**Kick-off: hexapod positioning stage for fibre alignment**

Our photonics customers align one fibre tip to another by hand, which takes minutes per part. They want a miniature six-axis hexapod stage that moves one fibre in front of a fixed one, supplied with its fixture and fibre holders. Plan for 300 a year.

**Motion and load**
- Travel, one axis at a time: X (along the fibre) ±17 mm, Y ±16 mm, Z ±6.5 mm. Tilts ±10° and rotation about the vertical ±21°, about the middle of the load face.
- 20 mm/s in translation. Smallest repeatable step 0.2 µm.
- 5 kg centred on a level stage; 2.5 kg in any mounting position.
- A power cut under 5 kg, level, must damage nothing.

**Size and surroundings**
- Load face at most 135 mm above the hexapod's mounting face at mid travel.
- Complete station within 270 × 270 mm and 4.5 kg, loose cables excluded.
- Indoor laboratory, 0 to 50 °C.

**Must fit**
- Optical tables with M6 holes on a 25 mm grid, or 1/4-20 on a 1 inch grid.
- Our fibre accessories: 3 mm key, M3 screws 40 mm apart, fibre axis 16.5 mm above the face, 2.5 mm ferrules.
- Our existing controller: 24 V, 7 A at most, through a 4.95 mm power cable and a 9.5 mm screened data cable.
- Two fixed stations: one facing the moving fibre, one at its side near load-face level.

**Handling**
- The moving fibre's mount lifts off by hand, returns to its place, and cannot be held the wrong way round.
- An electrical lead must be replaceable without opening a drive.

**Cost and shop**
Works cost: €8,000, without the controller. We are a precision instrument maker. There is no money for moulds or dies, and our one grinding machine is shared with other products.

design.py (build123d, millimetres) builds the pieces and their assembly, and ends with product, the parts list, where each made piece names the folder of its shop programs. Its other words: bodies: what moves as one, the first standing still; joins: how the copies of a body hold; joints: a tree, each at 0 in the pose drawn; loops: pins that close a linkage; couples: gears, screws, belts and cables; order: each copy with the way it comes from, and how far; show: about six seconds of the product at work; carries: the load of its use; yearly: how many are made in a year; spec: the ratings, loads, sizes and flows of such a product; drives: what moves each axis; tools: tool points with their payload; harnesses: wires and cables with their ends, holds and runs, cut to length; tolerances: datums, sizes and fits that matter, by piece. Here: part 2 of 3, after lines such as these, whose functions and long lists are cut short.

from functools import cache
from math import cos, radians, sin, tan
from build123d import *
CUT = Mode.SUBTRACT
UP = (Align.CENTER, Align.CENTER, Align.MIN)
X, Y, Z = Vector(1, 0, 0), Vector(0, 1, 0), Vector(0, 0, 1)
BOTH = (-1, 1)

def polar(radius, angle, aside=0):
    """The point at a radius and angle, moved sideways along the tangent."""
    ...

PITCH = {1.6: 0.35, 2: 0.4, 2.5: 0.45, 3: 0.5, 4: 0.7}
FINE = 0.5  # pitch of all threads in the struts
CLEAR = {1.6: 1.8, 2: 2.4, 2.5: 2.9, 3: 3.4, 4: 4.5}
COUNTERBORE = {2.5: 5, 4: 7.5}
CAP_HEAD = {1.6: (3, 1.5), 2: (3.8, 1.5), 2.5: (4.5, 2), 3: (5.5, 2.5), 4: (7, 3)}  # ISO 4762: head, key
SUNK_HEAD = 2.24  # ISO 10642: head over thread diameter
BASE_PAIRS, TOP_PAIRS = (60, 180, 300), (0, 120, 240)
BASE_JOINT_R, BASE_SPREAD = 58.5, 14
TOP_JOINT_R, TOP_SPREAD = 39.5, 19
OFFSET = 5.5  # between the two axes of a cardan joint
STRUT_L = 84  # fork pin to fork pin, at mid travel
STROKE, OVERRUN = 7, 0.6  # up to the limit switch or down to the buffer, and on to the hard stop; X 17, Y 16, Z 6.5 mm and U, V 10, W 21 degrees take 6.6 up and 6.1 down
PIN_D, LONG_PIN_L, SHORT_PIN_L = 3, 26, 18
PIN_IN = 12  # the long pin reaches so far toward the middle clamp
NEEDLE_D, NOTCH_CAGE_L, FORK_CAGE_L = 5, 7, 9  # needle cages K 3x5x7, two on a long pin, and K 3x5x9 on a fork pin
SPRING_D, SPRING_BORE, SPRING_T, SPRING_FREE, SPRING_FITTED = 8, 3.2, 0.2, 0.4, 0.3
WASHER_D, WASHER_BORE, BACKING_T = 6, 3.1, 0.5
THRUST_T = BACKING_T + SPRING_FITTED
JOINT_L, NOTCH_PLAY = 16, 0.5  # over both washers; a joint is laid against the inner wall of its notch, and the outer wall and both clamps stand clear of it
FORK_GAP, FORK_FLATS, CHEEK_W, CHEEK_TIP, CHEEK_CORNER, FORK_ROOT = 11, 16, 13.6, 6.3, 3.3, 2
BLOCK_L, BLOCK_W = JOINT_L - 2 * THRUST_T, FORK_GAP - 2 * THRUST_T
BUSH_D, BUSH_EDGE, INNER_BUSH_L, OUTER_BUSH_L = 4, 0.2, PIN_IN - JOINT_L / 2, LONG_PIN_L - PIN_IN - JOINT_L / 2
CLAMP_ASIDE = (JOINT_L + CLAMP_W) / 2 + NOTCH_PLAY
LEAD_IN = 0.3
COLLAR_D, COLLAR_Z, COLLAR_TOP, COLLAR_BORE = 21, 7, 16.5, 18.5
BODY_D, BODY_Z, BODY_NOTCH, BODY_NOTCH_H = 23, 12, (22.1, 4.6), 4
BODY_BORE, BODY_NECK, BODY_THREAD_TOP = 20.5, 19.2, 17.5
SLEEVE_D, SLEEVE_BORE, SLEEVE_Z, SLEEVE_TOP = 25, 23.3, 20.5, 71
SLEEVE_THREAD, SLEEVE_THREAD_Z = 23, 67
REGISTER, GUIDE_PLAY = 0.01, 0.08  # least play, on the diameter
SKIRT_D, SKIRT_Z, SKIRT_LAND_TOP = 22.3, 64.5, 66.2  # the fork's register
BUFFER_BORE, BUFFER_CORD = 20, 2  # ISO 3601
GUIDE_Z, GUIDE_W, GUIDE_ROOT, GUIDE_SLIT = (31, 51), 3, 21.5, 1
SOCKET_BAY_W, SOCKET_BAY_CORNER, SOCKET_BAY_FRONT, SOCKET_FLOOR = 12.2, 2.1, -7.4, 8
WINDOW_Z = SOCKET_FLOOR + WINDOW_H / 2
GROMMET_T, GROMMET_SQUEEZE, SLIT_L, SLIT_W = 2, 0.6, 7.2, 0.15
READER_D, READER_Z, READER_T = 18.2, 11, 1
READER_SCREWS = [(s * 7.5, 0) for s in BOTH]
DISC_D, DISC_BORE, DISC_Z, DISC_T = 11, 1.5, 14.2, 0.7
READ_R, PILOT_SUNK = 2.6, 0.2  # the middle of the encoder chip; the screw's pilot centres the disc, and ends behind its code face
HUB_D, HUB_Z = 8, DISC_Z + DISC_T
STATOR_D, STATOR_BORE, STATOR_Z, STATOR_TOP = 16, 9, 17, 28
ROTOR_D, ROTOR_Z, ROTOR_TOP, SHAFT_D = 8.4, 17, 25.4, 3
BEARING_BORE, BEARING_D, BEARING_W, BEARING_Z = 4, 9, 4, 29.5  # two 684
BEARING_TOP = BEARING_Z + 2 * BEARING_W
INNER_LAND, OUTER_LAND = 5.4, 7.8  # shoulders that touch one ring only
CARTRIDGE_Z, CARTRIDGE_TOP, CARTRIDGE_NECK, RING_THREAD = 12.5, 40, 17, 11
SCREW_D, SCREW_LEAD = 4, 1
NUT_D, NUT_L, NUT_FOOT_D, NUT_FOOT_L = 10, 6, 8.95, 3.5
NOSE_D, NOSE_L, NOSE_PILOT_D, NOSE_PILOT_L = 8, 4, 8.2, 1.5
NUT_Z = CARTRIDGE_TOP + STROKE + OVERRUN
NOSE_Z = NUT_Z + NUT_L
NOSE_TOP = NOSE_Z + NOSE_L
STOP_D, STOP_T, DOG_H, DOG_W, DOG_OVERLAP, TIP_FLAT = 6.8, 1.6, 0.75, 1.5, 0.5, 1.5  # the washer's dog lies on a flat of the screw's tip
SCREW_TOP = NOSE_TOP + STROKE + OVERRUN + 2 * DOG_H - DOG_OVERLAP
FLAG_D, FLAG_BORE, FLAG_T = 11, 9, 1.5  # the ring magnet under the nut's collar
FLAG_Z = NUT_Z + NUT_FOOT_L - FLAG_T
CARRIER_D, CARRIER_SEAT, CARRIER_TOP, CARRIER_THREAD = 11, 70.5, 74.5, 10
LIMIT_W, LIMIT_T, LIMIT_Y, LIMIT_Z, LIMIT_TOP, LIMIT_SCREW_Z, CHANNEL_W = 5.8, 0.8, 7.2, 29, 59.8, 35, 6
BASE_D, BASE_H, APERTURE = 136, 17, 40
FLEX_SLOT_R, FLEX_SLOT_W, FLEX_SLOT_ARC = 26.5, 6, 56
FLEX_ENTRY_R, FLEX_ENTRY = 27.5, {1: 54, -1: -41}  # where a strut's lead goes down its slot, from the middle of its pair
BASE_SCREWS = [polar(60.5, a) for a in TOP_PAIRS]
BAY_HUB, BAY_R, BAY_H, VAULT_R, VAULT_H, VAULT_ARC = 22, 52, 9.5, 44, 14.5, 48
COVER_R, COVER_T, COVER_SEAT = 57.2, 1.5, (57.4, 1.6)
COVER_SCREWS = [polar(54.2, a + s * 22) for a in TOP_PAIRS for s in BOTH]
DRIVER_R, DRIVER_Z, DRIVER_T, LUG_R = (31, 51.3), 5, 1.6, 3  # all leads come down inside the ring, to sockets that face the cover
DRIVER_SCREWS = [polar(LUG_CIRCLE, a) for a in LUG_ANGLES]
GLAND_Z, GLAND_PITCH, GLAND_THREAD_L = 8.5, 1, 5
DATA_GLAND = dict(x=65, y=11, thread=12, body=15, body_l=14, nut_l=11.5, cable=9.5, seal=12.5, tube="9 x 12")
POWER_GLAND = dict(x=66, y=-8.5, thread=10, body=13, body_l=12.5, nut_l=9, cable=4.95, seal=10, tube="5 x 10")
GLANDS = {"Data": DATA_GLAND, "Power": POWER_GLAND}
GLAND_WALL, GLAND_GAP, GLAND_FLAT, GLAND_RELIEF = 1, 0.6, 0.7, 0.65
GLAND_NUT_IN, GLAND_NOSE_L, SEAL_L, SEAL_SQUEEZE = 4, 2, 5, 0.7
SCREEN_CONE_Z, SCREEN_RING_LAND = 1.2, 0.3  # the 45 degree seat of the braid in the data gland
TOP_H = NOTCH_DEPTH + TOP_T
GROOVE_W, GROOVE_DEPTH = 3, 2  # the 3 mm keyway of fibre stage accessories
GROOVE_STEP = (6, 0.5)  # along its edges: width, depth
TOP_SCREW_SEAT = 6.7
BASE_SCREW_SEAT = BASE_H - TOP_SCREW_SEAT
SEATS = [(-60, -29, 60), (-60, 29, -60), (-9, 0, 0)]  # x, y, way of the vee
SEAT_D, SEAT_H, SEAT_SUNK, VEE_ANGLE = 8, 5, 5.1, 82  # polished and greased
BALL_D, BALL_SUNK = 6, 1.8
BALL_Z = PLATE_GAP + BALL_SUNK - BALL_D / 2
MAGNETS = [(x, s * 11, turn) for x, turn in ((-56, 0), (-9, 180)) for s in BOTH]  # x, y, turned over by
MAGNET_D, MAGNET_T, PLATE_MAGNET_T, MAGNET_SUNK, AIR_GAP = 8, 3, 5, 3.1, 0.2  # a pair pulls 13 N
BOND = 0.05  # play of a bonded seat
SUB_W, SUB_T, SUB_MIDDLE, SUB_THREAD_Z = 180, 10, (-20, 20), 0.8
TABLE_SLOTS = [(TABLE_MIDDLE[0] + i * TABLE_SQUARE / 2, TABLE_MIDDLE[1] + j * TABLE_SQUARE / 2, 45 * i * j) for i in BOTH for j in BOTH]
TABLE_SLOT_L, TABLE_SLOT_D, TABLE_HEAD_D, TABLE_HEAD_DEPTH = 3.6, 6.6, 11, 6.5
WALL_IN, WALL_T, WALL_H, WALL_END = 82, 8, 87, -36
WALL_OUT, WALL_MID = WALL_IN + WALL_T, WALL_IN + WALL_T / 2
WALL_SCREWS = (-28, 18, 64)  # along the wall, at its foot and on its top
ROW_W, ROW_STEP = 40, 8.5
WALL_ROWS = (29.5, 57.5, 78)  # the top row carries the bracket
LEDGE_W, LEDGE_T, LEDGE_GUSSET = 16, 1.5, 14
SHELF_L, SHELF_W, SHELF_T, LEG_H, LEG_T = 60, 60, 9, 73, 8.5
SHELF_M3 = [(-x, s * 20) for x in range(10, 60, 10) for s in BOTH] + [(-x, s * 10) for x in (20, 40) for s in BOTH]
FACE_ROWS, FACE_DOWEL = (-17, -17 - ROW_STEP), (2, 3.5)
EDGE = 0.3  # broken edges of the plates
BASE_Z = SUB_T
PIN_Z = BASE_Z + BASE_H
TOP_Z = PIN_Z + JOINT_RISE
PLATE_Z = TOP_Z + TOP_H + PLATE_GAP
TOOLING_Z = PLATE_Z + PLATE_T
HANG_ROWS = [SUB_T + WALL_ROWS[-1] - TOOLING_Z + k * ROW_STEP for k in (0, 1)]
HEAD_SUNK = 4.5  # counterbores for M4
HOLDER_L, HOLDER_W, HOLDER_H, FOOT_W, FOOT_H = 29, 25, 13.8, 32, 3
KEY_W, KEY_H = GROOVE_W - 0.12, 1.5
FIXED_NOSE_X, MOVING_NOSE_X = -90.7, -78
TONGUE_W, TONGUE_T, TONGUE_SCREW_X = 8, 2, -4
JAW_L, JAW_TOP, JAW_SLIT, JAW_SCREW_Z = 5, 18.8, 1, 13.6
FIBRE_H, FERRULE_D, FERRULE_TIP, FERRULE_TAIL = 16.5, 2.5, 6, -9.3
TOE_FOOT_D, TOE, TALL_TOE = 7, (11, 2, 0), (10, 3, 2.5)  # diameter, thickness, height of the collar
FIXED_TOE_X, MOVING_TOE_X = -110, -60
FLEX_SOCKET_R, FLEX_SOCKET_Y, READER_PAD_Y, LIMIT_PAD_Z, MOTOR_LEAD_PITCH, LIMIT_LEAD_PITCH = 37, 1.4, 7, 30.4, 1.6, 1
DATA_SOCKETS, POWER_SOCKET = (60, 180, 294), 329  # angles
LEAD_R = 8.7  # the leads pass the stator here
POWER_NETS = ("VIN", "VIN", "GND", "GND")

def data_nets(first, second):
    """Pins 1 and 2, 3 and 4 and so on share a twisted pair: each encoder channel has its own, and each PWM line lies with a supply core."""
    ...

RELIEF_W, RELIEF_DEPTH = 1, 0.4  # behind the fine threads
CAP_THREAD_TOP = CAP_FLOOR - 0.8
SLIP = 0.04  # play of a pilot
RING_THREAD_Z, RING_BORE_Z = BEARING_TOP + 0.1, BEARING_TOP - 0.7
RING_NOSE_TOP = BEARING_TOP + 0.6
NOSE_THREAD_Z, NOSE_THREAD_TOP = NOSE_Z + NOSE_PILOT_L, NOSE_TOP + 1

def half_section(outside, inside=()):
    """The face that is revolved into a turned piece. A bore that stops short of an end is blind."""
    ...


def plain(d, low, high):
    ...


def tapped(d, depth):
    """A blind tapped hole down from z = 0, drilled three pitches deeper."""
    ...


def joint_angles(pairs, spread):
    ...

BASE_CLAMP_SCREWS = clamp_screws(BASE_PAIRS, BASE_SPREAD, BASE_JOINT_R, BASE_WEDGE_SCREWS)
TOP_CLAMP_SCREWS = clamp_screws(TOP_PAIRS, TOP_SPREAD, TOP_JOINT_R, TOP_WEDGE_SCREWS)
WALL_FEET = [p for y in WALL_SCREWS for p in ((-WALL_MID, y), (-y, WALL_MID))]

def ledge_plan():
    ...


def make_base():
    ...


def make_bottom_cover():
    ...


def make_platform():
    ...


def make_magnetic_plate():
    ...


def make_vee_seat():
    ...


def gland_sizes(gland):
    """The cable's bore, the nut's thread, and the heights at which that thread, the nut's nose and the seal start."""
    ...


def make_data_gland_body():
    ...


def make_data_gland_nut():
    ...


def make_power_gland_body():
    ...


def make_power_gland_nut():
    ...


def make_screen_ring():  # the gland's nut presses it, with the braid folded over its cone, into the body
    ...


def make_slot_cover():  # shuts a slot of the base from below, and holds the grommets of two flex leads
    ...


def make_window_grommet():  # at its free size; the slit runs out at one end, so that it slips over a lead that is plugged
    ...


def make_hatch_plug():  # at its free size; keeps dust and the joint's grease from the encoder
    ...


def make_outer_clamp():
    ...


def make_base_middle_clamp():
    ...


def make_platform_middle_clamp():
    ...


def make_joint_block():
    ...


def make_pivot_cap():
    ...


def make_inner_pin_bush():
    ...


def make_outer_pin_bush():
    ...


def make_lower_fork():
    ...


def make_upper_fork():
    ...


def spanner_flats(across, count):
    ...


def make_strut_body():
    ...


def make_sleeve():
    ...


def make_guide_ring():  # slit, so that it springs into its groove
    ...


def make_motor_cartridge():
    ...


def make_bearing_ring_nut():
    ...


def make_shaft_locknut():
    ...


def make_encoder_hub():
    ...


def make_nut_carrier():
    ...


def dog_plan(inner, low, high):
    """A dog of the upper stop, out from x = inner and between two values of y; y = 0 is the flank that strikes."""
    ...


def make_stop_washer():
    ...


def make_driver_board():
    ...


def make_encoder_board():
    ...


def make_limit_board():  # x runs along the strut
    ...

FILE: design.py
# ================================================================ fixture
def make_sub_plate():
    with BuildPart() as plate:
        with Locations(SUB_MIDDLE):
            Box(SUB_W, SUB_W, SUB_T, align=UP)
        chamfer(plate.edges().filter_by(Plane.XY), EDGE)
        for width, depth in ((TABLE_SLOT_D, SUB_T), (TABLE_HEAD_D, TABLE_HEAD_DEPTH)):
            with BuildSketch(Plane.XY.offset(SUB_T)):
                with Locations(*[Pos(x, y) * Rot(Z=way) for x, y, way in TABLE_SLOTS]):
                    SlotCenterToCenter(TABLE_SLOT_L, width)
            extrude(amount=-depth, mode=CUT)
        with Locations(*[(x, y, SUB_T) for x, y in BASE_SCREWS]):
            add(tapped(4, SUB_T - SUB_THREAD_Z), mode=CUT)
        with Locations(*WALL_FEET):
            Hole(CLEAR[4] / 2)
            Hole(COUNTERBORE[4] / 2, HEAD_SUNK)
    return plate.part


def make_wall():
    with BuildPart() as wall:
        with Locations((0, WALL_END)):
            Box(WALL_T, WALL_IN - WALL_END, WALL_H, align=(Align.CENTER, Align.MIN, Align.MIN))
        with Locations(*[Plane((0, s * ROW_W / 2, z), z_dir=X) for z in WALL_ROWS for s in BOTH]):
            Hole(4 / 2)
        for y in WALL_SCREWS:
            add(Pos(0, y, WALL_H) * tapped(2, 5), mode=CUT)
            add(Pos(0, y, 0) * Rot(X=180) * tapped(4, 8), mode=CUT)
    return wall.part


def make_ledge():
    with BuildPart() as ledge:
        extrude(ledge_plan(), LEDGE_T, dir=Z)
        with Locations(*[(x, y, LEDGE_T) for x, y in WALL_FEET]):
            CounterSinkHole(CLEAR[2] / 2, SUNK_HEAD, counter_sink_angle=90)
    return ledge.part


def make_shelf_bracket():
    with BuildPart() as bracket:
        corner = (Align.MAX, Align.CENTER, Align.MAX)
        Box(SHELF_L, SHELF_W, SHELF_T, align=corner)
        Box(LEG_T, SHELF_W, LEG_H, align=corner)
        Box(SHELF_L, GROOVE_W, GROOVE_DEPTH, align=corner, mode=CUT)
        Box(SHELF_L, *GROOVE_STEP, align=corner, mode=CUT)
        with Locations(*SHELF_M3):
            add(tapped(3, 5), mode=CUT)
        for z in FACE_ROWS:
            with Locations(*[Plane((0, s * ROW_W / 2, z), z_dir=X) for s in BOTH]):
                Hole(4 / 2)
            with Locations(Plane((0, 0, z), z_dir=X)):
                Hole(FACE_DOWEL[0] / 2, FACE_DOWEL[1])
        with Locations(*[Plane((-LEG_T, s * ROW_W / 2, z), z_dir=-X) for z in HANG_ROWS for s in BOTH]):
            CounterBoreHole(CLEAR[4] / 2, COUNTERBORE[4] / 2, HEAD_SUNK)
    return bracket.part


def make_fibre_holder():
    nose = (Align.MAX, Align.CENTER, Align.MIN)
    with BuildPart() as holder:
        Box(HOLDER_L, HOLDER_W, HOLDER_H, align=nose)
        chamfer(holder.edges().group_by(Axis.Z)[-1], EDGE)
        Box(HOLDER_L, FOOT_W, FOOT_H, align=nose)
        with Locations((0, 0, -KEY_H)):  # key for the 3 mm groove
            Box(HOLDER_L, KEY_W, KEY_H, align=nose)
        with Locations((0, 0, HOLDER_H - TONGUE_T)):
            Box(HOLDER_L, TONGUE_W, TONGUE_T, align=nose, mode=CUT)
        add(Pos(TONGUE_SCREW_X, 0, HOLDER_H - TONGUE_T) * tapped(2.5, 5), mode=CUT)
    return holder.part


def make_ferrule_clamp():
    width, floor = TONGUE_W - SLIP, HOLDER_H - TONGUE_T
    with BuildPart() as clamp:
        with Locations((0, 0, floor)):
            Box(HOLDER_L, width, TONGUE_T, align=(Align.MAX, Align.CENTER, Align.MIN))
            Box(JAW_L, width, JAW_TOP - floor, align=(Align.MIN, Align.CENTER, Align.MIN))
        with Locations(Plane((0, 0, FIBRE_H), z_dir=X)):  # 2.5 mm FC ferrule
            Hole(FERRULE_D / 2)
        with Locations((JAW_L, 0, floor)):
            Box(JAW_L - TONGUE_SCREW_X, JAW_SLIT, FIBRE_H - floor, align=(Align.MAX, Align.CENTER, Align.MIN), mode=CUT)
        with Locations((TONGUE_SCREW_X, 0, HOLDER_H)):
            CounterSinkHole(CLEAR[2.5] / 2, SUNK_HEAD * 2.5 / 2, counter_sink_angle=90)
        with Locations(Plane((JAW_L / 2, 0, JAW_SCREW_Z), z_dir=-Y)):
            Hole(2 / 2)
            Cylinder(2.2 / 2, width, align=UP, mode=CUT)
    return clamp.part


def toe_outline(d, thickness, collar):
    top = FOOT_H + thickness
    toe = [(TOE_FOOT_D, 0.1), (TOE_FOOT_D, FOOT_H), (d, FOOT_H), (d, top - 0.5), (d - 1, top)]
    return toe + (plain(TOE_FOOT_D, top, top + collar) if collar else [])


def toe_clamp(toe):
    outline = toe_outline(*toe)
    with BuildPart() as clamp:
        revolve(half_section(outline, plain(CLEAR[3], outline[0][1], outline[-1][1])), Axis.Z)
    return clamp.part


def make_toe_clamp():
    return toe_clamp(TOE)


def make_tall_toe_clamp():
    return toe_clamp(TALL_TOE)


# ================================================================ bought parts
def turned(outside, inside=()):
    with BuildPart() as part:
        revolve(half_section(outside, inside), Axis.Z)
    return part.part


def ring(outside, bore, low, high):
    return turned(plain(outside, low, high), plain(bore, low, high))


def make_cap_screw(d, length):
    head, key = CAP_HEAD[d]
    with BuildPart() as screw:
        revolve(half_section([(0.76 * d, -length), (d, 0.12 * d - length), (d, 0), (head, 0), (head, 0.9 * d), (0.9 * head, d)]), Axis.Z)
        with BuildSketch(Plane.XY.offset(d)):
            RegularPolygon(key / 2, 6, major_radius=False)
        extrude(amount=-0.55 * d, mode=CUT)
    return screw.part


def make_countersunk_screw(d, length):
    with BuildPart() as screw:
        revolve(half_section([(0.76 * d, -length), (d, 0.12 * d - length), (d, (1 - SUNK_HEAD) * d / 2), (SUNK_HEAD * d, 0)]), Axis.Z)
        with BuildSketch():
            RegularPolygon(0.32 * d, 6, major_radius=False)
        extrude(amount=-0.45 * d, mode=CUT)
    return screw.part


def make_pan_screw(d, length):
    with BuildPart() as screw:
        revolve(half_section([(0.76 * d, -length), (d, 0.12 * d - length), (d, 0), (2 * d, 0), (2 * d, 0.36 * d), (1.2 * d, 0.8 * d)]), Axis.Z)
        with BuildSketch(Plane.XY.offset(0.8 * d)):
            Rectangle(d, d / 4)
            Rectangle(d / 4, d)
        extrude(amount=-0.45 * d, mode=CUT)
    return screw.part


def make_dowel(d, length):
    return turned([(d - 0.6, -length / 2), (d, 0.3 - length / 2), (d, length / 2 - 0.3), (d - 0.6, length / 2)])


def make_disc_spring():  # at its free height, with its rim on z = 0
    with BuildPart() as spring:
        with BuildSketch(Plane.XZ):
            Polygon((SPRING_D / 2, 0), (SPRING_D / 2, SPRING_T), (SPRING_BORE / 2, SPRING_FREE), (SPRING_BORE / 2, SPRING_FREE - SPRING_T), align=None)
        revolve(axis=Axis.Z)
    return spring.part


def make_ball_screw():  # ground, with finished ends; its flat is timed to the nut's dog
    shoulder, collar_top = HUB_Z + 0.1, BEARING_TOP + 1.5
    outside = plain(DISC_BORE - BOND, DISC_Z + PILOT_SUNK, shoulder) + plain(SHAFT_D - 0.03, shoulder, ROTOR_TOP)
    outside += plain(BEARING_BORE, ROTOR_TOP, BEARING_TOP) + plain(INNER_LAND, BEARING_TOP, collar_top) + plain(SCREW_D, collar_top, SCREW_TOP)
    with BuildPart() as screw:
        revolve(half_section(outside, plain(2, SCREW_TOP - 5, SCREW_TOP)), Axis.Z)
        with Locations((TIP_FLAT - SLIP / 2, 0, SCREW_TOP)):
            Box(SCREW_D, SCREW_D, DOG_H + 0.1, align=(Align.MIN, Align.CENTER, Align.MAX), mode=CUT)
    return screw.part


def make_ball_nut():
    collar_z = NUT_Z + NUT_FOOT_L
    outside = plain(NUT_FOOT_D, NUT_Z, collar_z) + plain(NUT_D, collar_z, NOSE_Z) + plain(NOSE_PILOT_D - REGISTER, NOSE_Z, NOSE_THREAD_Z - LEAD_IN) + plain(NOSE_D, NOSE_THREAD_Z - LEAD_IN, NOSE_TOP)
    with BuildPart() as nut:
        revolve(half_section(outside, plain(SCREW_D + 0.06, NUT_Z, NOSE_TOP)), Axis.Z)
        extrude(Pos(Z=collar_z) * spanner_flats(NUT_D - 1, 2), NOSE_Z - collar_z, mode=CUT)
        extrude(Pos(Z=NOSE_TOP) * dog_plan(SCREW_D / 2 + 0.1, -DOG_W, 0), DOG_H, dir=Z)
    return nut.part


def make_end_buffer():  # at its free size
    with BuildPart() as buffer:
        Torus((BUFFER_BORE + BUFFER_CORD) / 2, BUFFER_CORD / 2)
    return buffer.part


def gland_seal(gland):  # at its free length; the nut squeezes it onto the cable
    floor = gland_sizes(gland)[-1]
    return ring(gland["seal"], gland["cable"], floor, floor + SEAL_L)


def make_ferrule():
    return turned(plain(2, FERRULE_TAIL, -4.4) + plain(3, -4.4, -2.6) + plain(4.4, -2.6, -1) + [(FERRULE_D, -1), (FERRULE_D, FERRULE_TIP - 0.4), (1.7, FERRULE_TIP)])


# ================================================================ where the pieces stand
class Leg:
    """One strut with its two offset cardan joints, at mid travel."""

    def __init__(self, number, pair, side):
        self.n, self.pair, self.side = number, pair, side
        low, high = pair + side * BASE_SPREAD, pair + side * (60 - TOP_SPREAD)
        self.foot, self.head = Vector(*polar(BASE_JOINT_R, low), PIN_Z), Vector(*polar(TOP_JOINT_R, high), TOP_Z)
        self.foot_axis, self.head_axis = Vector(*polar(1, low + 90)), Vector(*polar(1, high + 90))
        self.way = (self.head - self.foot).normalized()
        for _ in range(12):  # each block leans with the strut about its long pin
            rise, drop = [(self.way - axis * self.way.dot(axis)).normalized() for axis in (self.foot_axis, self.head_axis)]
            self.ankle, self.neck = self.foot + rise * OFFSET, self.head - drop * OFFSET
            self.way = (self.neck - self.ankle).normalized()
        self.ankle_axis, self.neck_axis = [axis.cross(self.way).normalized() for axis in (self.foot_axis, self.head_axis)]
        self.across = self.ankle_axis.cross(self.way)
        self.lower = Plane(self.ankle, self.across, self.way).location
        self.upper = Plane(self.neck - self.way * STRUT_L, self.neck_axis.cross(self.way), self.way).location
        # the spindle stands so that the dogs meet at the end of the overrun
        self.spindle = Plane(self.ankle, self.neck_axis.cross(self.way), self.way).location * Rot(Z=360 * (STROKE + OVERRUN) / SCREW_LEAD)
        # a block's x runs along its long pin, toward the outer clamp
        self.blocks = [Plane(self.foot, self.foot_axis * side, rise).location, Plane(self.head, self.head_axis * -side, -drop).location]
        self.forks = [self.lower, self.upper * Pos(Z=STRUT_L)]

    def at(self, x, y, z):
        return self.ankle + self.across * x + self.ankle_axis * y + self.way * z


LEGS = [Leg(2 * k + j + 1, pair, side) for k, pair in enumerate(BASE_PAIRS) for j, side in enumerate(BOTH)]
LOWER, UPPER, SPINDLES = [leg.lower for leg in LEGS], [leg.upper for leg in LEGS], [leg.spindle for leg in LEGS]
BLOCKS = [place for leg in LEGS for place in leg.blocks]
FORKS = [place for leg in LEGS for place in leg.forks]
FLIP = Rot(X=180)
# The 24 cardan axes, long pins first: z points to the spring's side; with half the length of the block.
AXLES = [(p * Rot(Y=90), BLOCK_L / 2) for p in BLOCKS] + [(p * Rot(X=90), BLOCK_W / 2) for p in FORKS]
OUTER_CLAMPS = [Pos(*polar(BASE_JOINT_R, a, s * CLAMP_ASIDE), PIN_Z) * Rot(Z=a + 90 - s * 90) for a, s in joint_angles(BASE_PAIRS, BASE_SPREAD)]
OUTER_CLAMPS += [Pos(*polar(TOP_JOINT_R, a, s * CLAMP_ASIDE), TOP_Z) * Rot(Z=a + 90 + s * 90) * FLIP for a, s in joint_angles(TOP_PAIRS, TOP_SPREAD)]
WALLS = [Pos(-WALL_MID, 0, SUB_T), Pos(0, WALL_MID, SUB_T) * Rot(Z=90)]
BRACKETS = [Pos(-WALL_OUT, 0, TOOLING_Z), Pos(0, WALL_OUT, TOOLING_Z - ROW_STEP) * Rot(Z=-90)]
# The middles of the twelve grommets, those in the struts first: x runs across the lead, z along it toward the driver board.
GROMMETS = [p * Pos(0, SOCKET_BAY_FRONT - GROMMET_T / 2, WINDOW_Z) * Rot(X=90) for p in LOWER]
GROMMETS += [Rot(Z=leg.pair + FLEX_ENTRY[leg.side]) * Pos(FLEX_ENTRY_R, 0, BASE_Z + VAULT_H - GROMMET_T / 2) * Rot(Z=90) * FLIP for leg in LEGS]
HOLDERS = [Pos(FIXED_NOSE_X, 0, TOOLING_Z), Pos(MOVING_NOSE_X, 0, TOOLING_Z) * Rot(Z=180)]
LIMIT_PLACE = Plane((0, LIMIT_Y + LIMIT_T, 0), x_dir=Z, z_dir=-Y).location  # its switches face the carrier
COVER_FACE = BASE_Z + COVER_SEAT[1] - COVER_T


def gland_place(gland):
    return Pos(gland["x"], gland["y"], BASE_Z + GLAND_Z) * Rot(Y=90)


if __name__ == "__main__":
    def copies(piece, places):
        return [piece.moved(place) for place in places]

    def magnets(thickness, low):
        return copies(turned(plain(MAGNET_D, 0, thickness)), [Pos(x, y, TOP_Z + TOP_H + low + thickness / 2) * Rot(X=turn) * Pos(Z=-thickness / 2) for x, y, turn in MAGNETS])

    clamp_screw, small_screw, fixture_screw = make_cap_screw(2.5, 10), make_countersunk_screw(2, 5), make_cap_screw(4, 12)
    bearings = [place * Pos(Z=BEARING_Z + k * BEARING_W) for place in LOWER for k in (0, 1)]
    assembly = Compound(children=[
        Pos(0, 0, 0) * make_sub_plate(),  # Sub plate-1
        Pos(Z=BASE_Z) * make_base(),  # Base-1
        *copies(make_cap_screw(4, 25), [Pos(x, y, PIN_Z) for x, y in BASE_SCREWS]),  # Base screw
        Pos(Z=BASE_Z + DRIVER_Z) * make_driver_board(),  # Driver board-1
        *copies(make_cap_screw(2, 6), [Pos(x, y, BASE_Z + DRIVER_Z) * FLIP for x, y in DRIVER_SCREWS]),  # Driver board screw
        Pos(Z=COVER_FACE + COVER_T) * FLIP * make_bottom_cover(),  # Bottom cover-1
        *copies(small_screw, [Pos(x, y, COVER_FACE) * FLIP for x, y in COVER_SCREWS]),  # Cover screw
        gland_place(DATA_GLAND) * make_data_gland_body(),  # Data gland body-1
        gland_place(DATA_GLAND) * make_screen_ring(),  # Screen ring-1
        gland_place(DATA_GLAND) * gland_seal(DATA_GLAND),  # Data gland seal-1
        gland_place(DATA_GLAND) * make_data_gland_nut(),  # Data gland nut-1
        gland_place(POWER_GLAND) * make_power_gland_body(),  # Power gland body-1
        gland_place(POWER_GLAND) * gland_seal(POWER_GLAND),  # Power gland seal-1
        gland_place(POWER_GLAND) * make_power_gland_nut(),  # Power gland nut-1
        *copies(make_slot_cover(), [Pos(Z=BASE_Z + VAULT_H - GROMMET_T) * Rot(Z=a) for a in TOP_PAIRS]),  # Slot cover
        *copies(make_outer_clamp(), OUTER_CLAMPS),  # Outer clamp
        *copies(make_base_middle_clamp(), [Pos(Z=PIN_Z) * Rot(Z=a) for a in BASE_PAIRS]),  # Base middle clamp
        *copies(make_platform_middle_clamp(), [Pos(Z=TOP_Z) * Rot(Z=a) * FLIP for a in TOP_PAIRS]),  # Platform middle clamp
        *copies(clamp_screw, [Pos(x, y, BASE_Z + BASE_SCREW_SEAT) * FLIP for x, y in BASE_CLAMP_SCREWS]),  # Clamp screw
        *copies(clamp_screw, [Pos(x, y, TOP_Z + TOP_SCREW_SEAT) for x, y in TOP_CLAMP_SCREWS]),  # Clamp screw
        *copies(make_joint_block(), BLOCKS),  # Joint block
        *copies(make_dowel(PIN_D, LONG_PIN_L), [p * Pos(X=LONG_PIN_L / 2 - PIN_IN) * Rot(Y=90) for p in BLOCKS]),  # Long pin
        *copies(make_inner_pin_bush(), [p * Rot(Y=-90) * Pos(Z=JOINT_L / 2) for p in BLOCKS]),  # Inner pin bush
        *copies(make_outer_pin_bush(), [p * Rot(Y=90) * Pos(Z=JOINT_L / 2) for p in BLOCKS]),  # Outer pin bush
        *copies(make_dowel(PIN_D, SHORT_PIN_L), [p * Rot(X=90) for p in FORKS]),  # Fork pin
        *copies(ring(NEEDLE_D, PIN_D, 0, NOTCH_CAGE_L), [p * Rot(Y=90 * s) * Pos(Z=0.1) for p in BLOCKS for s in BOTH]),  # Notch needle bearing
        *copies(ring(NEEDLE_D, PIN_D, -FORK_CAGE_L / 2, FORK_CAGE_L / 2), [p * Rot(X=90) for p in FORKS]),  # Fork needle bearing
        *copies(ring(WASHER_D, WASHER_BORE, 0, THRUST_T), [p * FLIP * Pos(Z=half) for p, half in AXLES]),  # Thrust washer
        *copies(make_disc_spring(), [p * Pos(Z=half) for p, half in AXLES]),  # Disc spring
        *copies(ring(WASHER_D, WASHER_BORE, 0, BACKING_T), [p * Pos(Z=half + SPRING_FITTED) for p, half in AXLES]),  # Backing washer
        *copies(make_pivot_cap(), [p * Rot(X=-90 * s) * Pos(Z=FORK_FLATS / 2) for p in FORKS for s in BOTH]),  # Pivot cap
        *copies(make_lower_fork(), LOWER),  # Lower fork
        *copies(make_window_grommet(), [p * Pos(Z=-GROMMET_T / 2) for p in GROMMETS]),  # Window grommet
        *copies(make_hatch_plug(), [p * Pos(Z=COLLAR_Z) for p in LOWER]),  # Hatch plug
        *copies(make_encoder_board(), [p * Pos(Z=READER_Z) for p in LOWER]),  # Encoder board
        *copies(make_cap_screw(1.6, 4), [p * Pos(x, y, READER_Z + READER_T) for p in LOWER for x, y in READER_SCREWS]),  # Encoder board screw
        *copies(make_motor_cartridge(), LOWER),  # Motor cartridge

        *copies(ring(STATOR_D - SLIP, STATOR_BORE, STATOR_Z, STATOR_TOP), LOWER),  # Motor stator
        *copies(ring(ROTOR_D, SHAFT_D, ROTOR_Z, ROTOR_TOP), LOWER),  # Motor rotor
        *copies(make_encoder_hub(), LOWER),  # Encoder hub
        *copies(ring(DISC_D, DISC_BORE, DISC_Z, DISC_Z + DISC_T), LOWER),  # Encoder disc
        *copies(ring(BEARING_D, 5.9, 0, BEARING_W), bearings),  # Bearing outer ring
        *copies(ring(5.6, BEARING_BORE, 0, BEARING_W), bearings),  # Bearing inner ring
        *copies(make_bearing_ring_nut(), LOWER),  # Bearing ring nut
        *copies(make_shaft_locknut(), LOWER),  # Shaft locknut
        *copies(make_ball_screw(), SPINDLES),  # Ball screw
        *copies(make_stop_washer(), [p * Pos(Z=SCREW_TOP) for p in SPINDLES]),  # Stop washer
        *copies(small_screw, [p * Pos(Z=SCREW_TOP + STOP_T) for p in LOWER]),  # Stop screw
        *copies(make_limit_board(), [p * LIMIT_PLACE for p in LOWER]),  # Limit board
        *copies(make_pan_screw(1.6, 3), [p * LIMIT_PLACE * Pos(X=LIMIT_SCREW_Z) * FLIP for p in LOWER]),  # Limit board screw
        *copies(make_strut_body(), LOWER),  # Strut body
        *copies(make_guide_ring(), [p * Pos(Z=z + 0.05) for p in LOWER for z in GUIDE_Z]),  # Guide ring
        *copies(make_ball_nut(), UPPER),  # Ball nut
        *copies(ring(FLAG_D, FLAG_BORE, FLAG_Z, FLAG_Z + FLAG_T), UPPER),  # Switch magnet
        *copies(make_nut_carrier(), UPPER),  # Nut carrier
        *copies(make_sleeve(), UPPER),  # Sleeve
        *copies(make_end_buffer(), [p * Pos(Z=SKIRT_Z - BUFFER_CORD / 2) for p in UPPER]),  # End buffer
        *copies(make_upper_fork(), UPPER),  # Upper fork
        Pos(Z=TOP_Z) * make_platform(),  # Platform-1
        *copies(make_vee_seat(), [Pos(x, y, TOP_Z + TOP_H - SEAT_SUNK) * Rot(Z=way) for x, y, way in SEATS]),  # Vee seat
        *magnets(MAGNET_T, -MAGNET_SUNK),  # Platform magnet
        Pos(Z=PLATE_Z) * make_magnetic_plate(),  # Magnetic plate-1
        *copies(Sphere(BALL_D / 2), [Pos(x, y, TOP_Z + TOP_H + BALL_Z) for x, y, _ in SEATS]),  # Kinematic ball
        *magnets(PLATE_MAGNET_T, MAGNET_T - MAGNET_SUNK + AIR_GAP),  # Plate magnet
        *copies(make_wall(), WALLS),  # Wall
        *copies(fixture_screw, [Pos(x, y, HEAD_SUNK) * FLIP for x, y in WALL_FEET]),  # Wall screw
        Pos(Z=SUB_T + WALL_H) * make_ledge(),  # Ledge-1
        *copies(small_screw, [Pos(x, y, SUB_T + WALL_H + LEDGE_T) for x, y in WALL_FEET]),  # Ledge screw
        *copies(make_shelf_bracket(), BRACKETS),  # Shelf bracket
        *copies(fixture_screw, [p * Pos(HEAD_SUNK - LEG_T, s * ROW_W / 2, z) * Rot(Y=-90) for p, z in zip(BRACKETS, HANG_ROWS) for s in BOTH]),  # Bracket screw
        *copies(make_fibre_holder(), HOLDERS),  # Fibre holder
        *copies(make_ferrule_clamp(), HOLDERS),  # Ferrule clamp
        *copies(make_countersunk_screw(2.5, 6), [p * Pos(TONGUE_SCREW_X, 0, HOLDER_H) for p in HOLDERS]),  # Tongue screw
        *copies(make_pan_screw(2, 8), [p * Pos(JAW_L / 2, (SLIP - TONGUE_W) / 2, JAW_SCREW_Z) * Rot(X=90) for p in HOLDERS]),  # Pinch screw
        *copies(make_ferrule(), [p * Pos(Z=FIBRE_H) * Rot(Y=90) for p in HOLDERS]),  # Fibre ferrule
        *copies(make_tall_toe_clamp(), [Pos(FIXED_TOE_X, s * ROW_W / 2, TOOLING_Z) for s in BOTH]),  # Tall toe clamp
        *copies(make_cap_screw(3, 12), [Pos(FIXED_TOE_X, s * ROW_W / 2, TOOLING_Z + FOOT_H + sum(TALL_TOE[1:])) for s in BOTH]),  # Long toe screw
        *copies(make_toe_clamp(), [Pos(MOVING_TOE_X, s * ROW_W / 2, TOOLING_Z) for s in BOTH]),  # Toe clamp
        *copies(make_cap_screw(3, 10), [Pos(MOVING_TOE_X, s * ROW_W / 2, TOOLING_Z + FOOT_H + sum(TOE[1:])) for s in BOTH]),  # Toe screw
    ])


# ================================================================ product
ALUMINIUM, SHEET, STAINLESS, HARD = "aluminium 6061-T6", "aluminium 5052-H32", "stainless steel 303", "stainless steel 420"
BRASS, NICKEL, BRIGHT = "brass C360", "#a0938f nickel", "stainless steel"
MOTOR = "frameless brushless DC motor kit 16 x 11, 24 V, 8 mNm at 0.4 A, 20 mNm peak"
BALL_SCREW = "ground ball screw 4 x 1 with preloaded nut"
BEARING_PAIR = "ball bearing 684 P4, 4 x 9 x 4, of a pair matched back to back for 20 N preload when clamped"
FORCE, PEAK_FORCE, SPEED = 40, 100, 20  # N and mm/s of a strut: 8 and 20 mNm at 1 mm lead and 80%; 1200 rpm


def made(name, material, finish, *threads, **more):
    return {name: {"folder": name.lower().replace(" ", "_"), "material": material, "finish": finish, **({"threads": threads} if threads else {}), **more}}


def thread(male, d, low, high, pitch=FINE):
    return {"male": male, "d": d, "pitch": pitch, "from": [0, 0, low], "to": [0, 0, high]}


def gland_pieces(name):
    gland = GLANDS[name]
    (_, d, start, _, _), end = gland_sizes(gland), gland["body_l"]
    return {**made(f"{name} gland body", BRASS, "chrome", thread(True, gland["thread"], -RELIEF_W, -GLAND_THREAD_L, GLAND_PITCH), thread(False, d, start - 1, end)),
            **made(f"{name} gland nut", BRASS, "chrome", thread(True, d, start, end + GLAND_GAP - RELIEF_W))}


def each(name, count, first=1):
    return [f"{name}-{k}" for k in range(first, first + count)]


def two(name, n):
    """The two copies that belong to strut or joint n."""
    return each(name, 2, 2 * n - 1)


def own(n, *names):
    return [f"{name}-{n}" for name in names]


def put(names, way=None, travel=30, **more):
    return {"put": [names] if isinstance(names, str) else names, **({"from": way, "travel": travel} if way else {}), **more}


pieces = {
    **made("Base", ALUMINIUM, NICKEL), **made("Platform", ALUMINIUM, NICKEL), **made("Bottom cover", SHEET, "aluminium"),
    **made("Magnetic plate", ALUMINIUM, "aluminium"), **made("Vee seat", HARD, BRIGHT),
    **made("Outer clamp", HARD, BRIGHT), **made("Base middle clamp", STAINLESS, BRIGHT), **made("Platform middle clamp", STAINLESS, BRIGHT),
    **made("Joint block", HARD, BRIGHT), **made("Pivot cap", STAINLESS, BRIGHT), **made("Inner pin bush", STAINLESS, BRIGHT), **made("Outer pin bush", STAINLESS, BRIGHT),
    **made("Lower fork", STAINLESS, BRIGHT, thread(True, COLLAR_D, COLLAR_Z, COLLAR_TOP)),
    **made("Strut body", STAINLESS, BRIGHT, thread(False, COLLAR_D, BODY_Z, BODY_THREAD_TOP)),
    **made("Sleeve", STAINLESS, BRIGHT, thread(False, SLEEVE_THREAD, SLEEVE_THREAD_Z, SLEEVE_TOP)),
    **made("Upper fork", STAINLESS, BRIGHT, thread(True, SLEEVE_THREAD, SLEEVE_THREAD_Z + LEAD_IN, SLEEVE_TOP - RELIEF_W), thread(False, CARRIER_THREAD, CARRIER_SEAT, CAP_THREAD_TOP)),
    **made("Nut carrier", STAINLESS, BRIGHT, thread(True, CARRIER_THREAD, CARRIER_SEAT + RELIEF_W, CARRIER_TOP), thread(False, NOSE_D, NOSE_THREAD_Z, NOSE_THREAD_TOP)),
    **made("Motor cartridge", STAINLESS, BRIGHT, thread(False, RING_THREAD, RING_THREAD_Z, CARTRIDGE_TOP)),
    **made("Bearing ring nut", STAINLESS, BRIGHT, thread(True, RING_THREAD, RING_NOSE_TOP, CARTRIDGE_TOP)),
    **made("Shaft locknut", STAINLESS, BRIGHT), **made("Stop washer", STAINLESS, BRIGHT), **made("Encoder hub", STAINLESS, BRIGHT),
    **made("Guide ring", "acetal (POM)", "white plastic", flexible=True),
    **made("Driver board", "FR4", "green plastic"), **made("Encoder board", "FR4", "green plastic"), **made("Limit board", "FR4", "green plastic"),
    **made("Sub plate", ALUMINIUM, NICKEL), **made("Wall", ALUMINIUM, NICKEL), **made("Shelf bracket", ALUMINIUM, NICKEL), **made("Ledge", SHEET, "aluminium"),
    **made("Fibre holder", ALUMINIUM, "black anodised"), **made("Ferrule clamp", STAINLESS, BRIGHT),
    **made("Toe clamp", STAINLESS, BRIGHT), **made("Tall toe clamp", STAINLESS, BRIGHT),
    **gland_pieces("Data"), **gland_pieces("Power"), **made("Screen ring", BRASS, "nickel"), **made("Slot cover", SHEET, "black anodised"),
    **made("Window grommet", "silicone", "dark grey rubber"), **made("Hatch plug", "silicone", "dark grey rubber"),
    "Motor stator": {"bought": MOTOR, "finish": "copper", "material": "steel", "grams": 10},
    "Motor rotor": {"bought": MOTOR, "finish": "nickel", "material": "steel", "grams": 3.4},
    "Ball screw": {"bought": BALL_SCREW, "finish": "steel", "material": "steel", "grams": 4.6,
                   "threads": [thread(True, BEARING_BORE, ROTOR_TOP, BEARING_Z), thread(False, 2, SCREW_TOP, SCREW_TOP - 5, PITCH[2])]},
    "Ball nut": {"bought": BALL_SCREW, "finish": "steel", "material": "steel", "grams": 3.8, "threads": [thread(True, NOSE_D, NOSE_THREAD_Z, NOSE_TOP)]},
    **{f"Bearing {name} ring": {"bought": BEARING_PAIR, "finish": "steel", "material": "steel", "grams": grams} for name, grams in (("outer", 0.65), ("inner", 0.35))},
    # Disc and ring magnet, like the motor's winding and the screw's ends, are ordered to size
    "Encoder disc": {"bought": "reflective encoder disc 11 x 1.5 x 0.7", "finish": "chrome", "material": "glass", "grams": 0.14},
    "Switch magnet": {"bought": "neodymium ring magnet 11 x 9 x 1.5, poles on its faces", "finish": "nickel", "material": "steel", "grams": 0.35},
    # Each race is air gauged, and takes the grade of pin that preloads its needles by 1 to 3 um. A cage with its needles is one ring
    **{name: {"bought": bought, "finish": "steel", "material": "steel", "grams": grams} for name, bought, grams in (
        ("Long pin", "hardened and lapped pin 3 x 26, graded in steps of 0.001", 1.4), ("Fork pin", "hardened and lapped pin 3 x 18, graded in steps of 0.001", 1),
        ("Notch needle bearing", "needle roller bearing K 3x5x7 TV", 0.3), ("Fork needle bearing", "needle roller bearing K 3x5x9 TV", 0.4),
        ("Thrust washer", "hardened and lapped thrust washer 3.1 x 6 x 0.8, within 0.005", 0.13), ("Backing washer", "hardened and lapped thrust washer 3.1 x 6 x 0.5, within 0.005", 0.08))},
    "Disc spring": {"bought": "disc spring 8 x 3.2 x 0.2, free height 0.4", "finish": "steel", "material": "spring steel", "grams": 0.07, "flexible": True},
    **{f"{name} gland seal": {"bought": f"EPDM tube {gland['tube']}, cut to {SEAL_L} mm", "finish": "black rubber", "material": "rubber", "grams": 0.3} for name, gland in GLANDS.items()},
    "End buffer": {"bought": f"ORING {BUFFER_BORE}x{BUFFER_CORD}", "finish": "black rubber", "material": "rubber NBR, 90 Shore A"},
    "Fibre ferrule": {"bought": "flanged fibre ferrule 2.5 mm", "finish": BRIGHT, "material": "steel", "grams": 0.6},
    "Kinematic ball": {"bought": "BALL 6"}, "Platform magnet": {"bought": "MAGNET 8x3"}, "Plate magnet": {"bought": "MAGNET 8x5"},
    **{name: {"bought": size, "finish": BRIGHT} for name, size in {
        "Base screw": "ISO4762 M4x25", "Wall screw": "ISO4762 M4x12", "Bracket screw": "ISO4762 M4x12", "Clamp screw": "ISO4762 M2.5x10",
        "Toe screw": "ISO4762 M3x10", "Long toe screw": "ISO4762 M3x12", "Driver board screw": "ISO4762 M2x6", "Encoder board screw": "ISO4762 M1.6x4",
        "Cover screw": "ISO10642 M2x5", "Ledge screw": "ISO10642 M2x5", "Stop screw": "ISO10642 M2x5", "Tongue screw": "ISO10642 M2.5x6",
        "Limit board screw": "ISO7045 M1.6x3", "Pinch screw": "ISO7045 M2x8"}.items()},
}

bodies = {"frame": ["Sub plate-1", "Base-1"],
          "platform": ["Platform-1", "Magnetic plate-1", *each("Outer clamp", 6, 7), *each("Platform middle clamp", 3), *each("Clamp screw", 18, 19), *each("Vee seat", 3),
                       *each("Kinematic ball", 3), *each("Platform magnet", 4), *each("Plate magnet", 4), *each("Toe clamp", 2), *each("Toe screw", 2),
                       *own(2, "Fibre holder", "Ferrule clamp", "Tongue screw", "Pinch screw", "Fibre ferrule")]}
joins = [[copy, "Platform-1", "glue"] for copy in each("Vee seat", 3) + each("Platform magnet", 4)]
joins += [[copy, "Magnetic plate-1", "glue"] for copy in each("Kinematic ball", 3) + each("Plate magnet", 4)]
joins += [[*own(k, "Plate magnet", "Platform magnet"), "magnet"] for k in range(1, 5)]
joins += [[*own(k, "Fibre ferrule", "Ferrule clamp"), "clamp"] for k in (1, 2)]
joins += [[copy, "Base-1", "glue"] for copy in each("Slot cover", 3)]
joints, loops, couples, drives, leg_steps = [], [], [], [], []


def hinge(name, on, moves, at, axis, swing=None):
    return {"name": name, "type": "hinge", "on": on, "moves": moves, "at": at, "axis": axis, **({"range": swing} if swing else {})}


def washers(axle):
    return own(axle, "Thrust washer", "Disc spring", "Backing washer")


def cardan_steps(j, away, fork_axis, long_axis):
    """Joint j goes into its fork; away points from the fork to the block, long_axis to the outer clamp. Each washer and spring is greased and threaded on its pin.

    The caps are held on their flanges, and the bushes in a gauge that sets the spring's height, until the epoxy has cured.
    """
    (inner_cap, outer_cap), k = two("Pivot cap", j), j + len(BLOCKS)
    block = [put(f"Joint block-{j}"), put(f"Fork needle bearing-{j}", fork_axis), *[put(cage, long_axis * s) for cage, s in zip(two("Notch needle bearing", j), BOTH)]]
    return [{"group": f"block {j}", "steps": block}, put(f"@block {j}", away),
            {"group": f"pin {j}", "steps": [put(outer_cap), put(f"Fork pin-{j}", -fork_axis), put(f"Thrust washer-{k}", -fork_axis)]}, put(f"@pin {j}", fork_axis),
            *[put(copy, -fork_axis) for copy in (f"Disc spring-{k}", f"Backing washer-{k}", inner_cap)],
            *[put(copy, long_axis) for copy in own(j, "Long pin", "Disc spring", "Backing washer", "Outer pin bush")],
            *[put(copy, -long_axis) for copy in own(j, "Thrust washer", "Inner pin bush")]]


for leg in LEGS:
    n, low, high, up = leg.n, 2 * leg.n - 1, 2 * leg.n, leg.way
    for name, j in (("lower", low), ("upper", high)):
        bodies[f"{name} block {n}"] = [*own(j, "Joint block", "Fork needle bearing"), *two("Notch needle bearing", j)]
        joins += [[cap, other, "glue"] for cap in two("Pivot cap", j) for other in (f"{name.title()} fork-{n}", f"Fork pin-{j}")]
        joins += [[bush, f"Long pin-{j}", "glue"] for bush in own(j, "Inner pin bush", "Outer pin bush")]
    bodies[f"strut body {n}"] = [*own(n, "Lower fork", "Window grommet", "Hatch plug", "Strut body", "Motor cartridge", "Motor stator", "Bearing ring nut", "Encoder board", "Limit board", "Limit board screw"),
                                 *two("Encoder board screw", n), *two("Bearing outer ring", n), *two("Guide ring", n),
                                 f"Fork pin-{low}", *two("Pivot cap", low), *washers(low + len(BLOCKS))]
    bodies[f"spindle {n}"] = [*own(n, "Ball screw", "Motor rotor", "Encoder hub", "Encoder disc", "Shaft locknut", "Stop washer", "Stop screw"), *two("Bearing inner ring", n)]
    bodies[f"sleeve {n}"] = [*own(n, "Upper fork", "Sleeve", "End buffer", "Nut carrier", "Ball nut", "Switch magnet"), f"Fork pin-{high}", *two("Pivot cap", high), *washers(high + len(BLOCKS))]
    bodies["platform"] += [*own(high, "Long pin", "Inner pin bush", "Outer pin bush"), *washers(high)]
    joins += [[*own(n, *pair), "glue"] for pair in (("Motor stator", "Motor cartridge"), ("Motor rotor", "Ball screw"), ("Encoder hub", "Ball screw"), ("Encoder disc", "Encoder hub"),
                                                    ("Switch magnet", "Ball nut"))]
    joins.append([*own(n, "End buffer", "Sleeve"), "press"])
    # Grommets and plugs go in wet with silicone adhesive.
    joins += [[*own(n, piece, "Lower fork"), "glue"] for piece in ("Window grommet", "Hatch plug")] + [[f"Window grommet-{n + len(LEGS)}", f"Slot cover-{n // 2 % 3 + 1}", "glue"]]
    # The halves of a strut are not keyed: the nut's twist on its screw is the leg's fifth passive freedom.
    # Not every mix of strokes is free: the controller keeps to the rated travels, short of the fixed holder, and each strut within 40 degrees of the platform's axis
    # Within those limits the forks clear the clamps by 0.4 or more, and by over 1 at the end of any one travel.
    # The passive joints have no stops: their ranges are what the platform's rated travels ask of them
    joints += [hinge(f"base pin {n}", "frame", f"lower block {n}", leg.foot, leg.foot_axis, [-11, 11]),
               hinge(f"lower fork {n}", f"lower block {n}", f"strut body {n}", leg.ankle, leg.ankle_axis, [-11.5, 11.5]),
               {"name": f"strut {n}", "type": "turn-slide", "on": f"strut body {n}", "moves": f"sleeve {n}", "at": leg.at(0, 0, NUT_Z), "axis": up,
                "range": {"slide": [-STROKE, STROKE], "turn": [-25, 25]}},
               hinge(f"motor {n}", f"strut body {n}", f"spindle {n}", leg.at(0, 0, BEARING_Z + BEARING_W), up),
               hinge(f"upper fork {n}", f"sleeve {n}", f"upper block {n}", leg.neck, leg.neck_axis, sorted([-17 * leg.side, 14 * leg.side]))]
    if n == 1:
        joints.append(hinge("platform pin 1", "upper block 1", "platform", leg.head, leg.head_axis, [-16, 16]))
    else:  # the long pin is held on both sides of its notch
        loops += [{"between": [f"upper block {n}", "platform"], "at": leg.head + leg.head_axis * s * JOINT_L / 2, "axis": leg.head_axis} for s in BOTH]
    # The twist moves the nut too, by 0.07 at most, which the controller allows for
    couples.append({"follows": f"motor {n}", "drive": f"strut {n}.slide", "ratio": -360 / SCREW_LEAD, "between": own(n, "Ball screw", "Ball nut"), "unit": True})
    drives.append({"joint": f"strut {n}.slide", "by": own(n, "Motor stator", "Motor rotor"), "rated": FORCE, "peak": PEAK_FORCE, "speed": SPEED, "brake": False})
    drive_steps = [put(f"Motor cartridge-{n}"), *[put(own(j, "Bearing outer ring", "Bearing inner ring"), up) for j in (low, high)], put(f"Bearing ring nut-{n}", up),
                   {"group": f"screw {n}", "steps": [put(own(n, "Ball screw", "Ball nut")), put(f"Switch magnet-{n}", -up, 40)]}, put(f"@screw {n}", up, 40),
                   *[put(copy, -up) for copy in own(n, "Shaft locknut", "Motor rotor", "Motor stator", "Encoder hub", "Encoder disc")],
                   *[put(copy, up) for copy in own(n, "Stop washer", "Stop screw", "Nut carrier")],
                   *[put(copy, leg.ankle_axis) for copy in own(n, "Limit board", "Limit board screw")]]
    leg_steps += [{"group": f"leg {n}", "steps": [
        put(f"Lower fork-{n}"), put(f"Encoder board-{n}", up), put(two("Encoder board screw", n), up), put(f"Window grommet-{n}", -leg.ankle_axis), put(f"Hatch plug-{n}", -up),
        {"group": f"drive {n}", "steps": drive_steps}, put(f"@drive {n}", up), put(f"Strut body-{n}", up, 70),
        *[put(copy, up, 50) for copy in two("Guide ring", n)],
        {"group": f"tube {n}", "steps": [put(f"Sleeve-{n}"), put(f"End buffer-{n}", -up, 50)]}, put(f"@tube {n}", up, 60), put(f"Upper fork-{n}", up),
        *cardan_steps(low, -up, leg.ankle_axis, leg.foot_axis * leg.side), *cardan_steps(high, up, leg.neck_axis, leg.head_axis * -leg.side)]},
        put(f"@leg {n}", path=[Z * 8, Vector(*polar(80, leg.pair + leg.side * 30))])]


def clamp_steps(middle, pairs, spread, first, first_screw, lift):
    """Each clamp slides in from the rim, over its pin, and is held on it while its own two screws are drawn to 0.35 N m."""
    places = list(zip(each("Outer clamp", 6, first), [a + s * 60 for a, s in joint_angles(pairs, spread)])) + list(zip(each(middle, 3), pairs))
    return [step for k, (copy, angle) in enumerate(places)
            for step in (put(copy, path=[lift * (BUSH_D / 2 + 0.1), Vector(*polar(40, angle))]), put(each("Clamp screw", 2, first_screw + 2 * k), -lift))]


def gland_step(part):
    return put([f"{name} gland {part}-1" for name in GLANDS], X)


def holder_steps(k, toward):
    return [{"group": f"holder {k}", "steps": [put(f"Fibre holder-{k}"), put(f"Ferrule clamp-{k}", Z), put(f"Tongue screw-{k}", Z),
                                               put(f"Fibre ferrule-{k}", -X * toward, 40), put(f"Pinch screw-{k}", -Y * toward)]}, put(f"@holder {k}", Z)]


# All threads in the struts and joints go in with medium thread lock. The gland nuts are drawn tight only when the cables are through
order = [
    # The bare base is cabled first. The legs follow one by one, and their leads are plugged from below.
    put("Base-1"), gland_step("body"), put("Screen ring-1", X), gland_step("seal"), gland_step("nut"), put(each("Slot cover", 3), -Z),
    put("Driver board-1", -Z), put(each("Driver board screw", 6), -Z),
    *leg_steps, *clamp_steps("Base middle clamp", BASE_PAIRS, BASE_SPREAD, 1, 1, Z), put(each("Window grommet", 6, 7), -Z),
    put("Bottom cover-1", -Z), put(each("Cover screw", 6), -Z), put("Sub plate-1", -Z), put(each("Base screw", 3), Z, 110),
    # The platform is set on a screw jack, centred by its recess and the base's aperture. Each leg in turn is drawn out into its notch and clamped.
    put("Platform-1", Z), *clamp_steps("Platform middle clamp", TOP_PAIRS, TOP_SPREAD, 7, 19, -Z),
    put(each("Vee seat", 3) + each("Platform magnet", 4), Z), put("Wall-1", -X), put("Wall-2", Y), put(each("Wall screw", 6), -Z),
    put("Ledge-1", Y - X, 60), put(each("Ledge screw", 6), Z),
    put("Shelf bracket-1", -X), put(two("Bracket screw", 1), -X), put("Shelf bracket-2", Y), put(two("Bracket screw", 2), Y),
    {"group": "plate", "steps": [put("Magnetic plate-1"), put(each("Kinematic ball", 3) + each("Plate magnet", 4), -Z)]}, put("@plate", Z),
    *holder_steps(1, 1), put(each("Tall toe clamp", 2), Z), put(each("Long toe screw", 2), Z),
    *holder_steps(2, -1), put(each("Toe clamp", 2), Z), put(each("Toe screw", 2), Z),
]


# Supply: 24 V, 7 A at most, from the controller through the power cable to J10 (two 3 A contacts a pole, slow fuse 5 A). The controller's stop input cuts it.
# Sensor supply: 24 V, 0.2 A through the data cable. Either feeds the 5 V converter (3 A), which gives 0.85 A to commutators, encoders, switches and line drivers.
# Strut n takes its 5 V (0.07 A) through a resettable fuse of its own, F(7+n), which trips from 0.29 A; its lead bears 0.5 A.
# Motor n (0.4 A, 1 A peak): commutator U(2n), bridge U(2n-1) with its own fuse, socket Jn, flex lead n, encoder board, motor leads.
# Each bridge chops at 1 A, which takes 0.83 A from the supply; after a second of that, its commutator holds it to 0.4 A.
# Encoder n: flex lead n, line drivers U13 to U15, plugs J7 to J9, data cable. Its absolute angle and the three switches go to the commutator. There are no brakes.
# Screen: the data cable's braid is clamped all round in its gland, and so bonded to the base. A plated screw hole ties the board's ground to the base, by 47 nF and 1 Mohm.
def board_end(board, ref, **more):
    return {"board": board, "ref": ref, **more}


def in_bay(radius, angle, z=11):
    return Vector(*polar(radius, angle), BASE_Z + z)


def down_to(socket, side):
    """The way of a branch that comes over the board from one side, and goes down round its inner edge to a socket."""
    return [in_bay(DRIVER_R[0] - 3, socket + side * 7, 10), in_bay(BAY_HUB + 3, socket, 6.5)]


def grommet_hold(k, onward=0, lift=Vector()):
    place, copy = Plane(GROMMETS[k - 1]), f"Window grommet-{k}"
    return {"by": copy, "at": place.offset(onward).origin, "along": place.z_dir + lift, "row": place.x_dir, "after": copy}


def strut_wiring(leg):
    n, reader, entry = leg.n, f"Encoder board-{leg.n}", leg.pair + FLEX_ENTRY[leg.side]
    rise, fall = leg.at(0, -FLEX_STANDOFF, 27), in_bay(APERTURE / 2, entry, BASE_H + 26)
    arch = [rise, (rise + fall) / 2 + Z * 9, fall, in_bay(FLEX_SLOT_R - 1, entry, BASE_H + 9)]
    phases = (("MU", "red"), ("MV", "black"), ("MW", "white"))
    return [
        # The lead is pushed in through the window, and its latch is shut through the hatch; it is renewed the same way, with the strut closed.
        {"name": f"Flex lead {n}", "after": f"Encoder board screw-{2 * n}",
         "ends": {"strut": board_end(reader, "J1"), "base": board_end("Driver board-1", f"J{n}", after=f"Window grommet-{n + len(LEGS)}")},
         # The lead passes its window square, and is formed upward just outside it
         "holds": {"window": grommet_hold(n, GROMMET_T / 2, leg.way * 0.85), "slot": grommet_hold(n + len(LEGS))},
         "runs": [["strut", 6.3, "window", FLEX_LOOP[leg.side], *arch, "slot", 12.5, "base"]],
         "cables": [{"kind": "FFC 13-way 0.5 pitch, yellow", "from": "strut", "to": "base", "amps": 0.5}]},
        # These two are soldered to the encoder board first; the drive slides over them, and their upper ends are soldered in its open channels.
        {"name": f"Motor leads {n}", "after": reader,
         "ends": {"motor": {"on": f"Motor stator-{n}", "by": "solder", "at": leg.at(0, -LEAD_R, STATOR_TOP - 2), "out": -leg.way, "row": leg.across,
                            "pitch": MOTOR_LEAD_PITCH, "after": f"@drive {n}"},
                  "pads": board_end(reader, "J3", out=leg.way)},
         "runs": [["motor", 13.5, leg.at(0, -LEAD_R, STATOR_Z), "pads"]],
         "wires": [[net, f"motor.{3 - k}", f"pads.{3 - k}", f"AWG30 PTFE {colour}", 1] for k, (net, colour) in enumerate(phases)]},
        {"name": f"Limit lead {n}", "after": reader,
         "ends": {"switches": board_end(f"Limit board-{n}", "J1", out=-leg.way, after=f"@drive {n}"), "pads": board_end(reader, "J2", out=leg.way)},
         "runs": [["switches", 17.5, leg.at(0, LEAD_R, STATOR_TOP - 3), leg.at(0, LEAD_R, STATOR_Z + 1), "pads"]],
         "cables": [{"kind": "FFC 3-way 1.0 pitch", "from": "switches", "to": "pads", "amps": 0.02}]}]


def cable_ends(name, gland, jacket_end, far_end, heading):
    """A cable is gripped in its gland, stripped behind it, and goes on to the controller."""
    axis = Vector(gland["x"], gland["y"], BASE_Z + GLAND_Z)
    ends = {"controller": {"by": "open", "at": far_end, "out": heading}, "strip": {"by": "strip", "at": axis + X * jacket_end, "along": -X}}
    return ends, {"gland": {"by": f"{name} gland seal-1", "at": axis + X * (gland_sizes(gland)[-1] + SEAL_L / 2), "along": -X}}


FLEX_LOOP, FLEX_STANDOFF = {1: 68, -1: 63}, 17
BOARD_FITTED = "Driver board screw-6"
CORE_COLOURS = ("red", "white", "brown", "green", "yellow", "grey", "pink", "blue", "violet", "black")
data_ends, data_holds = cable_ends("Data", DATA_GLAND, SCREEN_CONE_Z + SCREEN_RING_LAND, [180, 6, 6], [-1, 0.35, 0.25])
data_ends["screen"] = {"on": "Screen ring-1", "by": "spring", "at": data_ends["strip"]["at"] - Z * gland_sizes(DATA_GLAND)[0] / 2, "out": Z / 2 - X}
power_ends, power_holds = cable_ends("Power", POWER_GLAND, -GLAND_THREAD_L, [176, -6, 4], [-1, 0, 0.2])
DATA_PINS = [(f"J{7 + k}", pin, net) for k in range(3) for pin, net in enumerate(data_nets(*LEGS[2 * k:2 * k + 2]), 1)]
SCREEN_PIN = str(len(DATA_PINS) + 1)
POWER_PINS = list(enumerate(zip(POWER_NETS, ("brown", "white", "blue", "black")), 1))
harnesses = [harness for leg in LEGS for harness in strut_wiring(leg)] + [
    # Its pairs stay twisted up to the plugs.
    {"name": "Data cable", "after": "Data gland nut-1",
     "ends": {**data_ends, **{ref: board_end("Driver board-1", ref, keyed="by the length of its branch", fitted_in_place=True, after=BOARD_FITTED) for ref in ("J7", "J8", "J9")}},
     "holds": {**data_holds, "fork": {"at": in_bay(49, 12.5, 10.6), "along": -X}, "branch": {"at": in_bay(36, 36, 11.4), "along": Vector(*polar(1, 140))}},
     "runs": [["controller", 111, "gland", 4.7, "strip"], ["strip", 8, "screen"], {"via": ["strip", 18.5, "fork"], "cover": "sleeve"},
              ["fork", 23, "branch", 37, *down_to(DATA_SOCKETS[0], -1), "J7"],
              ["branch", 116, *[in_bay(r, a) for r, a in ((35, 60), (35, 85), (35, 110), (37, 135), (41, 160), (37, 176))], *down_to(DATA_SOCKETS[1], 0), "J8"],
              ["fork", 89, *[in_bay(r, a, 12.5) for r, a in ((38, 10), (35.5, -3), (38, -22), (39, -42))], *down_to(DATA_SOCKETS[2], 1), "J9"]],
     "cables": [{"kind": "60x0.03 screened twisted pair cable, white", "d": DATA_GLAND["cable"], "from": "controller", "to": "strip",
                 "cores": [[net, str(k), str(k), CORE_COLOURS[(pin - 1) % 10], 0.05] for k, (_, pin, net) in enumerate(DATA_PINS, 1)] + [["SCREEN", SCREEN_PIN, SCREEN_PIN, "grey", 0]]}],
     "wires": [[net, f"strip.{k}", f"{ref}.{pin}", f"AWG32 PTFE {CORE_COLOURS[(pin - 1) % 10]}", 0.05] for k, (ref, pin, net) in enumerate(DATA_PINS, 1)]
              + [["SCREEN", f"strip.{SCREEN_PIN}", "screen.1", "AWG32 PTFE grey"]]},
    {"name": "Power cable", "after": "Power gland nut-1",
     "ends": {**power_ends, "inlet": board_end("Driver board-1", "J10", amps=3, mm2=0.22, fitted_in_place=True, after=BOARD_FITTED)}, "holds": power_holds,
     "runs": [["controller", 107, "gland", 9.7, "strip"], {"via": ["strip", 58, in_bay(44, -11, 9), in_bay(34, -17, 9), *down_to(POWER_SOCKET, 1), "inlet"], "cover": "sleeve"}],
     "cables": [{"kind": "4x0.22 cable, black", "d": POWER_GLAND["cable"], "from": "controller", "to": "strip",
                 "cores": [[net, str(pin), str(pin), colour, 2.5] for pin, (net, colour) in POWER_PINS]}],
     "wires": [[net, f"strip.{pin}", f"inlet.{pin}", f"AWG24 PTFE {colour}", 2.5] for pin, (net, colour) in POWER_PINS]},
    *[{"name": f"{name} fibre",
       "ends": {"tip": {"on": f"Fibre ferrule-{k}", "by": "lead", "at": [nose - way * FERRULE_TAIL, 0, TOOLING_Z + FIBRE_H], "out": X * way + Z * lift},
                "far": {"by": "open", "at": far_end, "out": heading}},
       "runs": [["tip", *lay, "far"]], "cables": [{"kind": "fibre, red", "d": 0.9, "from": "tip", "to": "far"}]}
      for name, k, nose, way, lift, lay, far_end, heading in (
          ("Fixed", 1, FIXED_NOSE_X, -1, 0, [137, [-161, 0, 147]], [-222, 0, 105], [1, 0, 1.4]),
          ("Moving", 2, MOVING_NOSE_X, 1, 0.12, [259, [6, -8, 155], [59, -27, 142], [109, -53, 107]], [147, -72, 75], [-1, 0.5, 0.87]))],
]


def fit(d, z, size, **more):
    """A diameter on the axis of a turned piece that is held closer than the rest."""
    return {"at": [0, 0, z], "d": d, "size": size, "ra": 0.8, **more}


def register(d, z, inside=False, **more):
    return fit(d, z, "H6", **more) if inside else fit(d - REGISTER, z, "h6", **more)


def faces(within, *points):
    return [{"at": list(point), "place": within} for point in points]
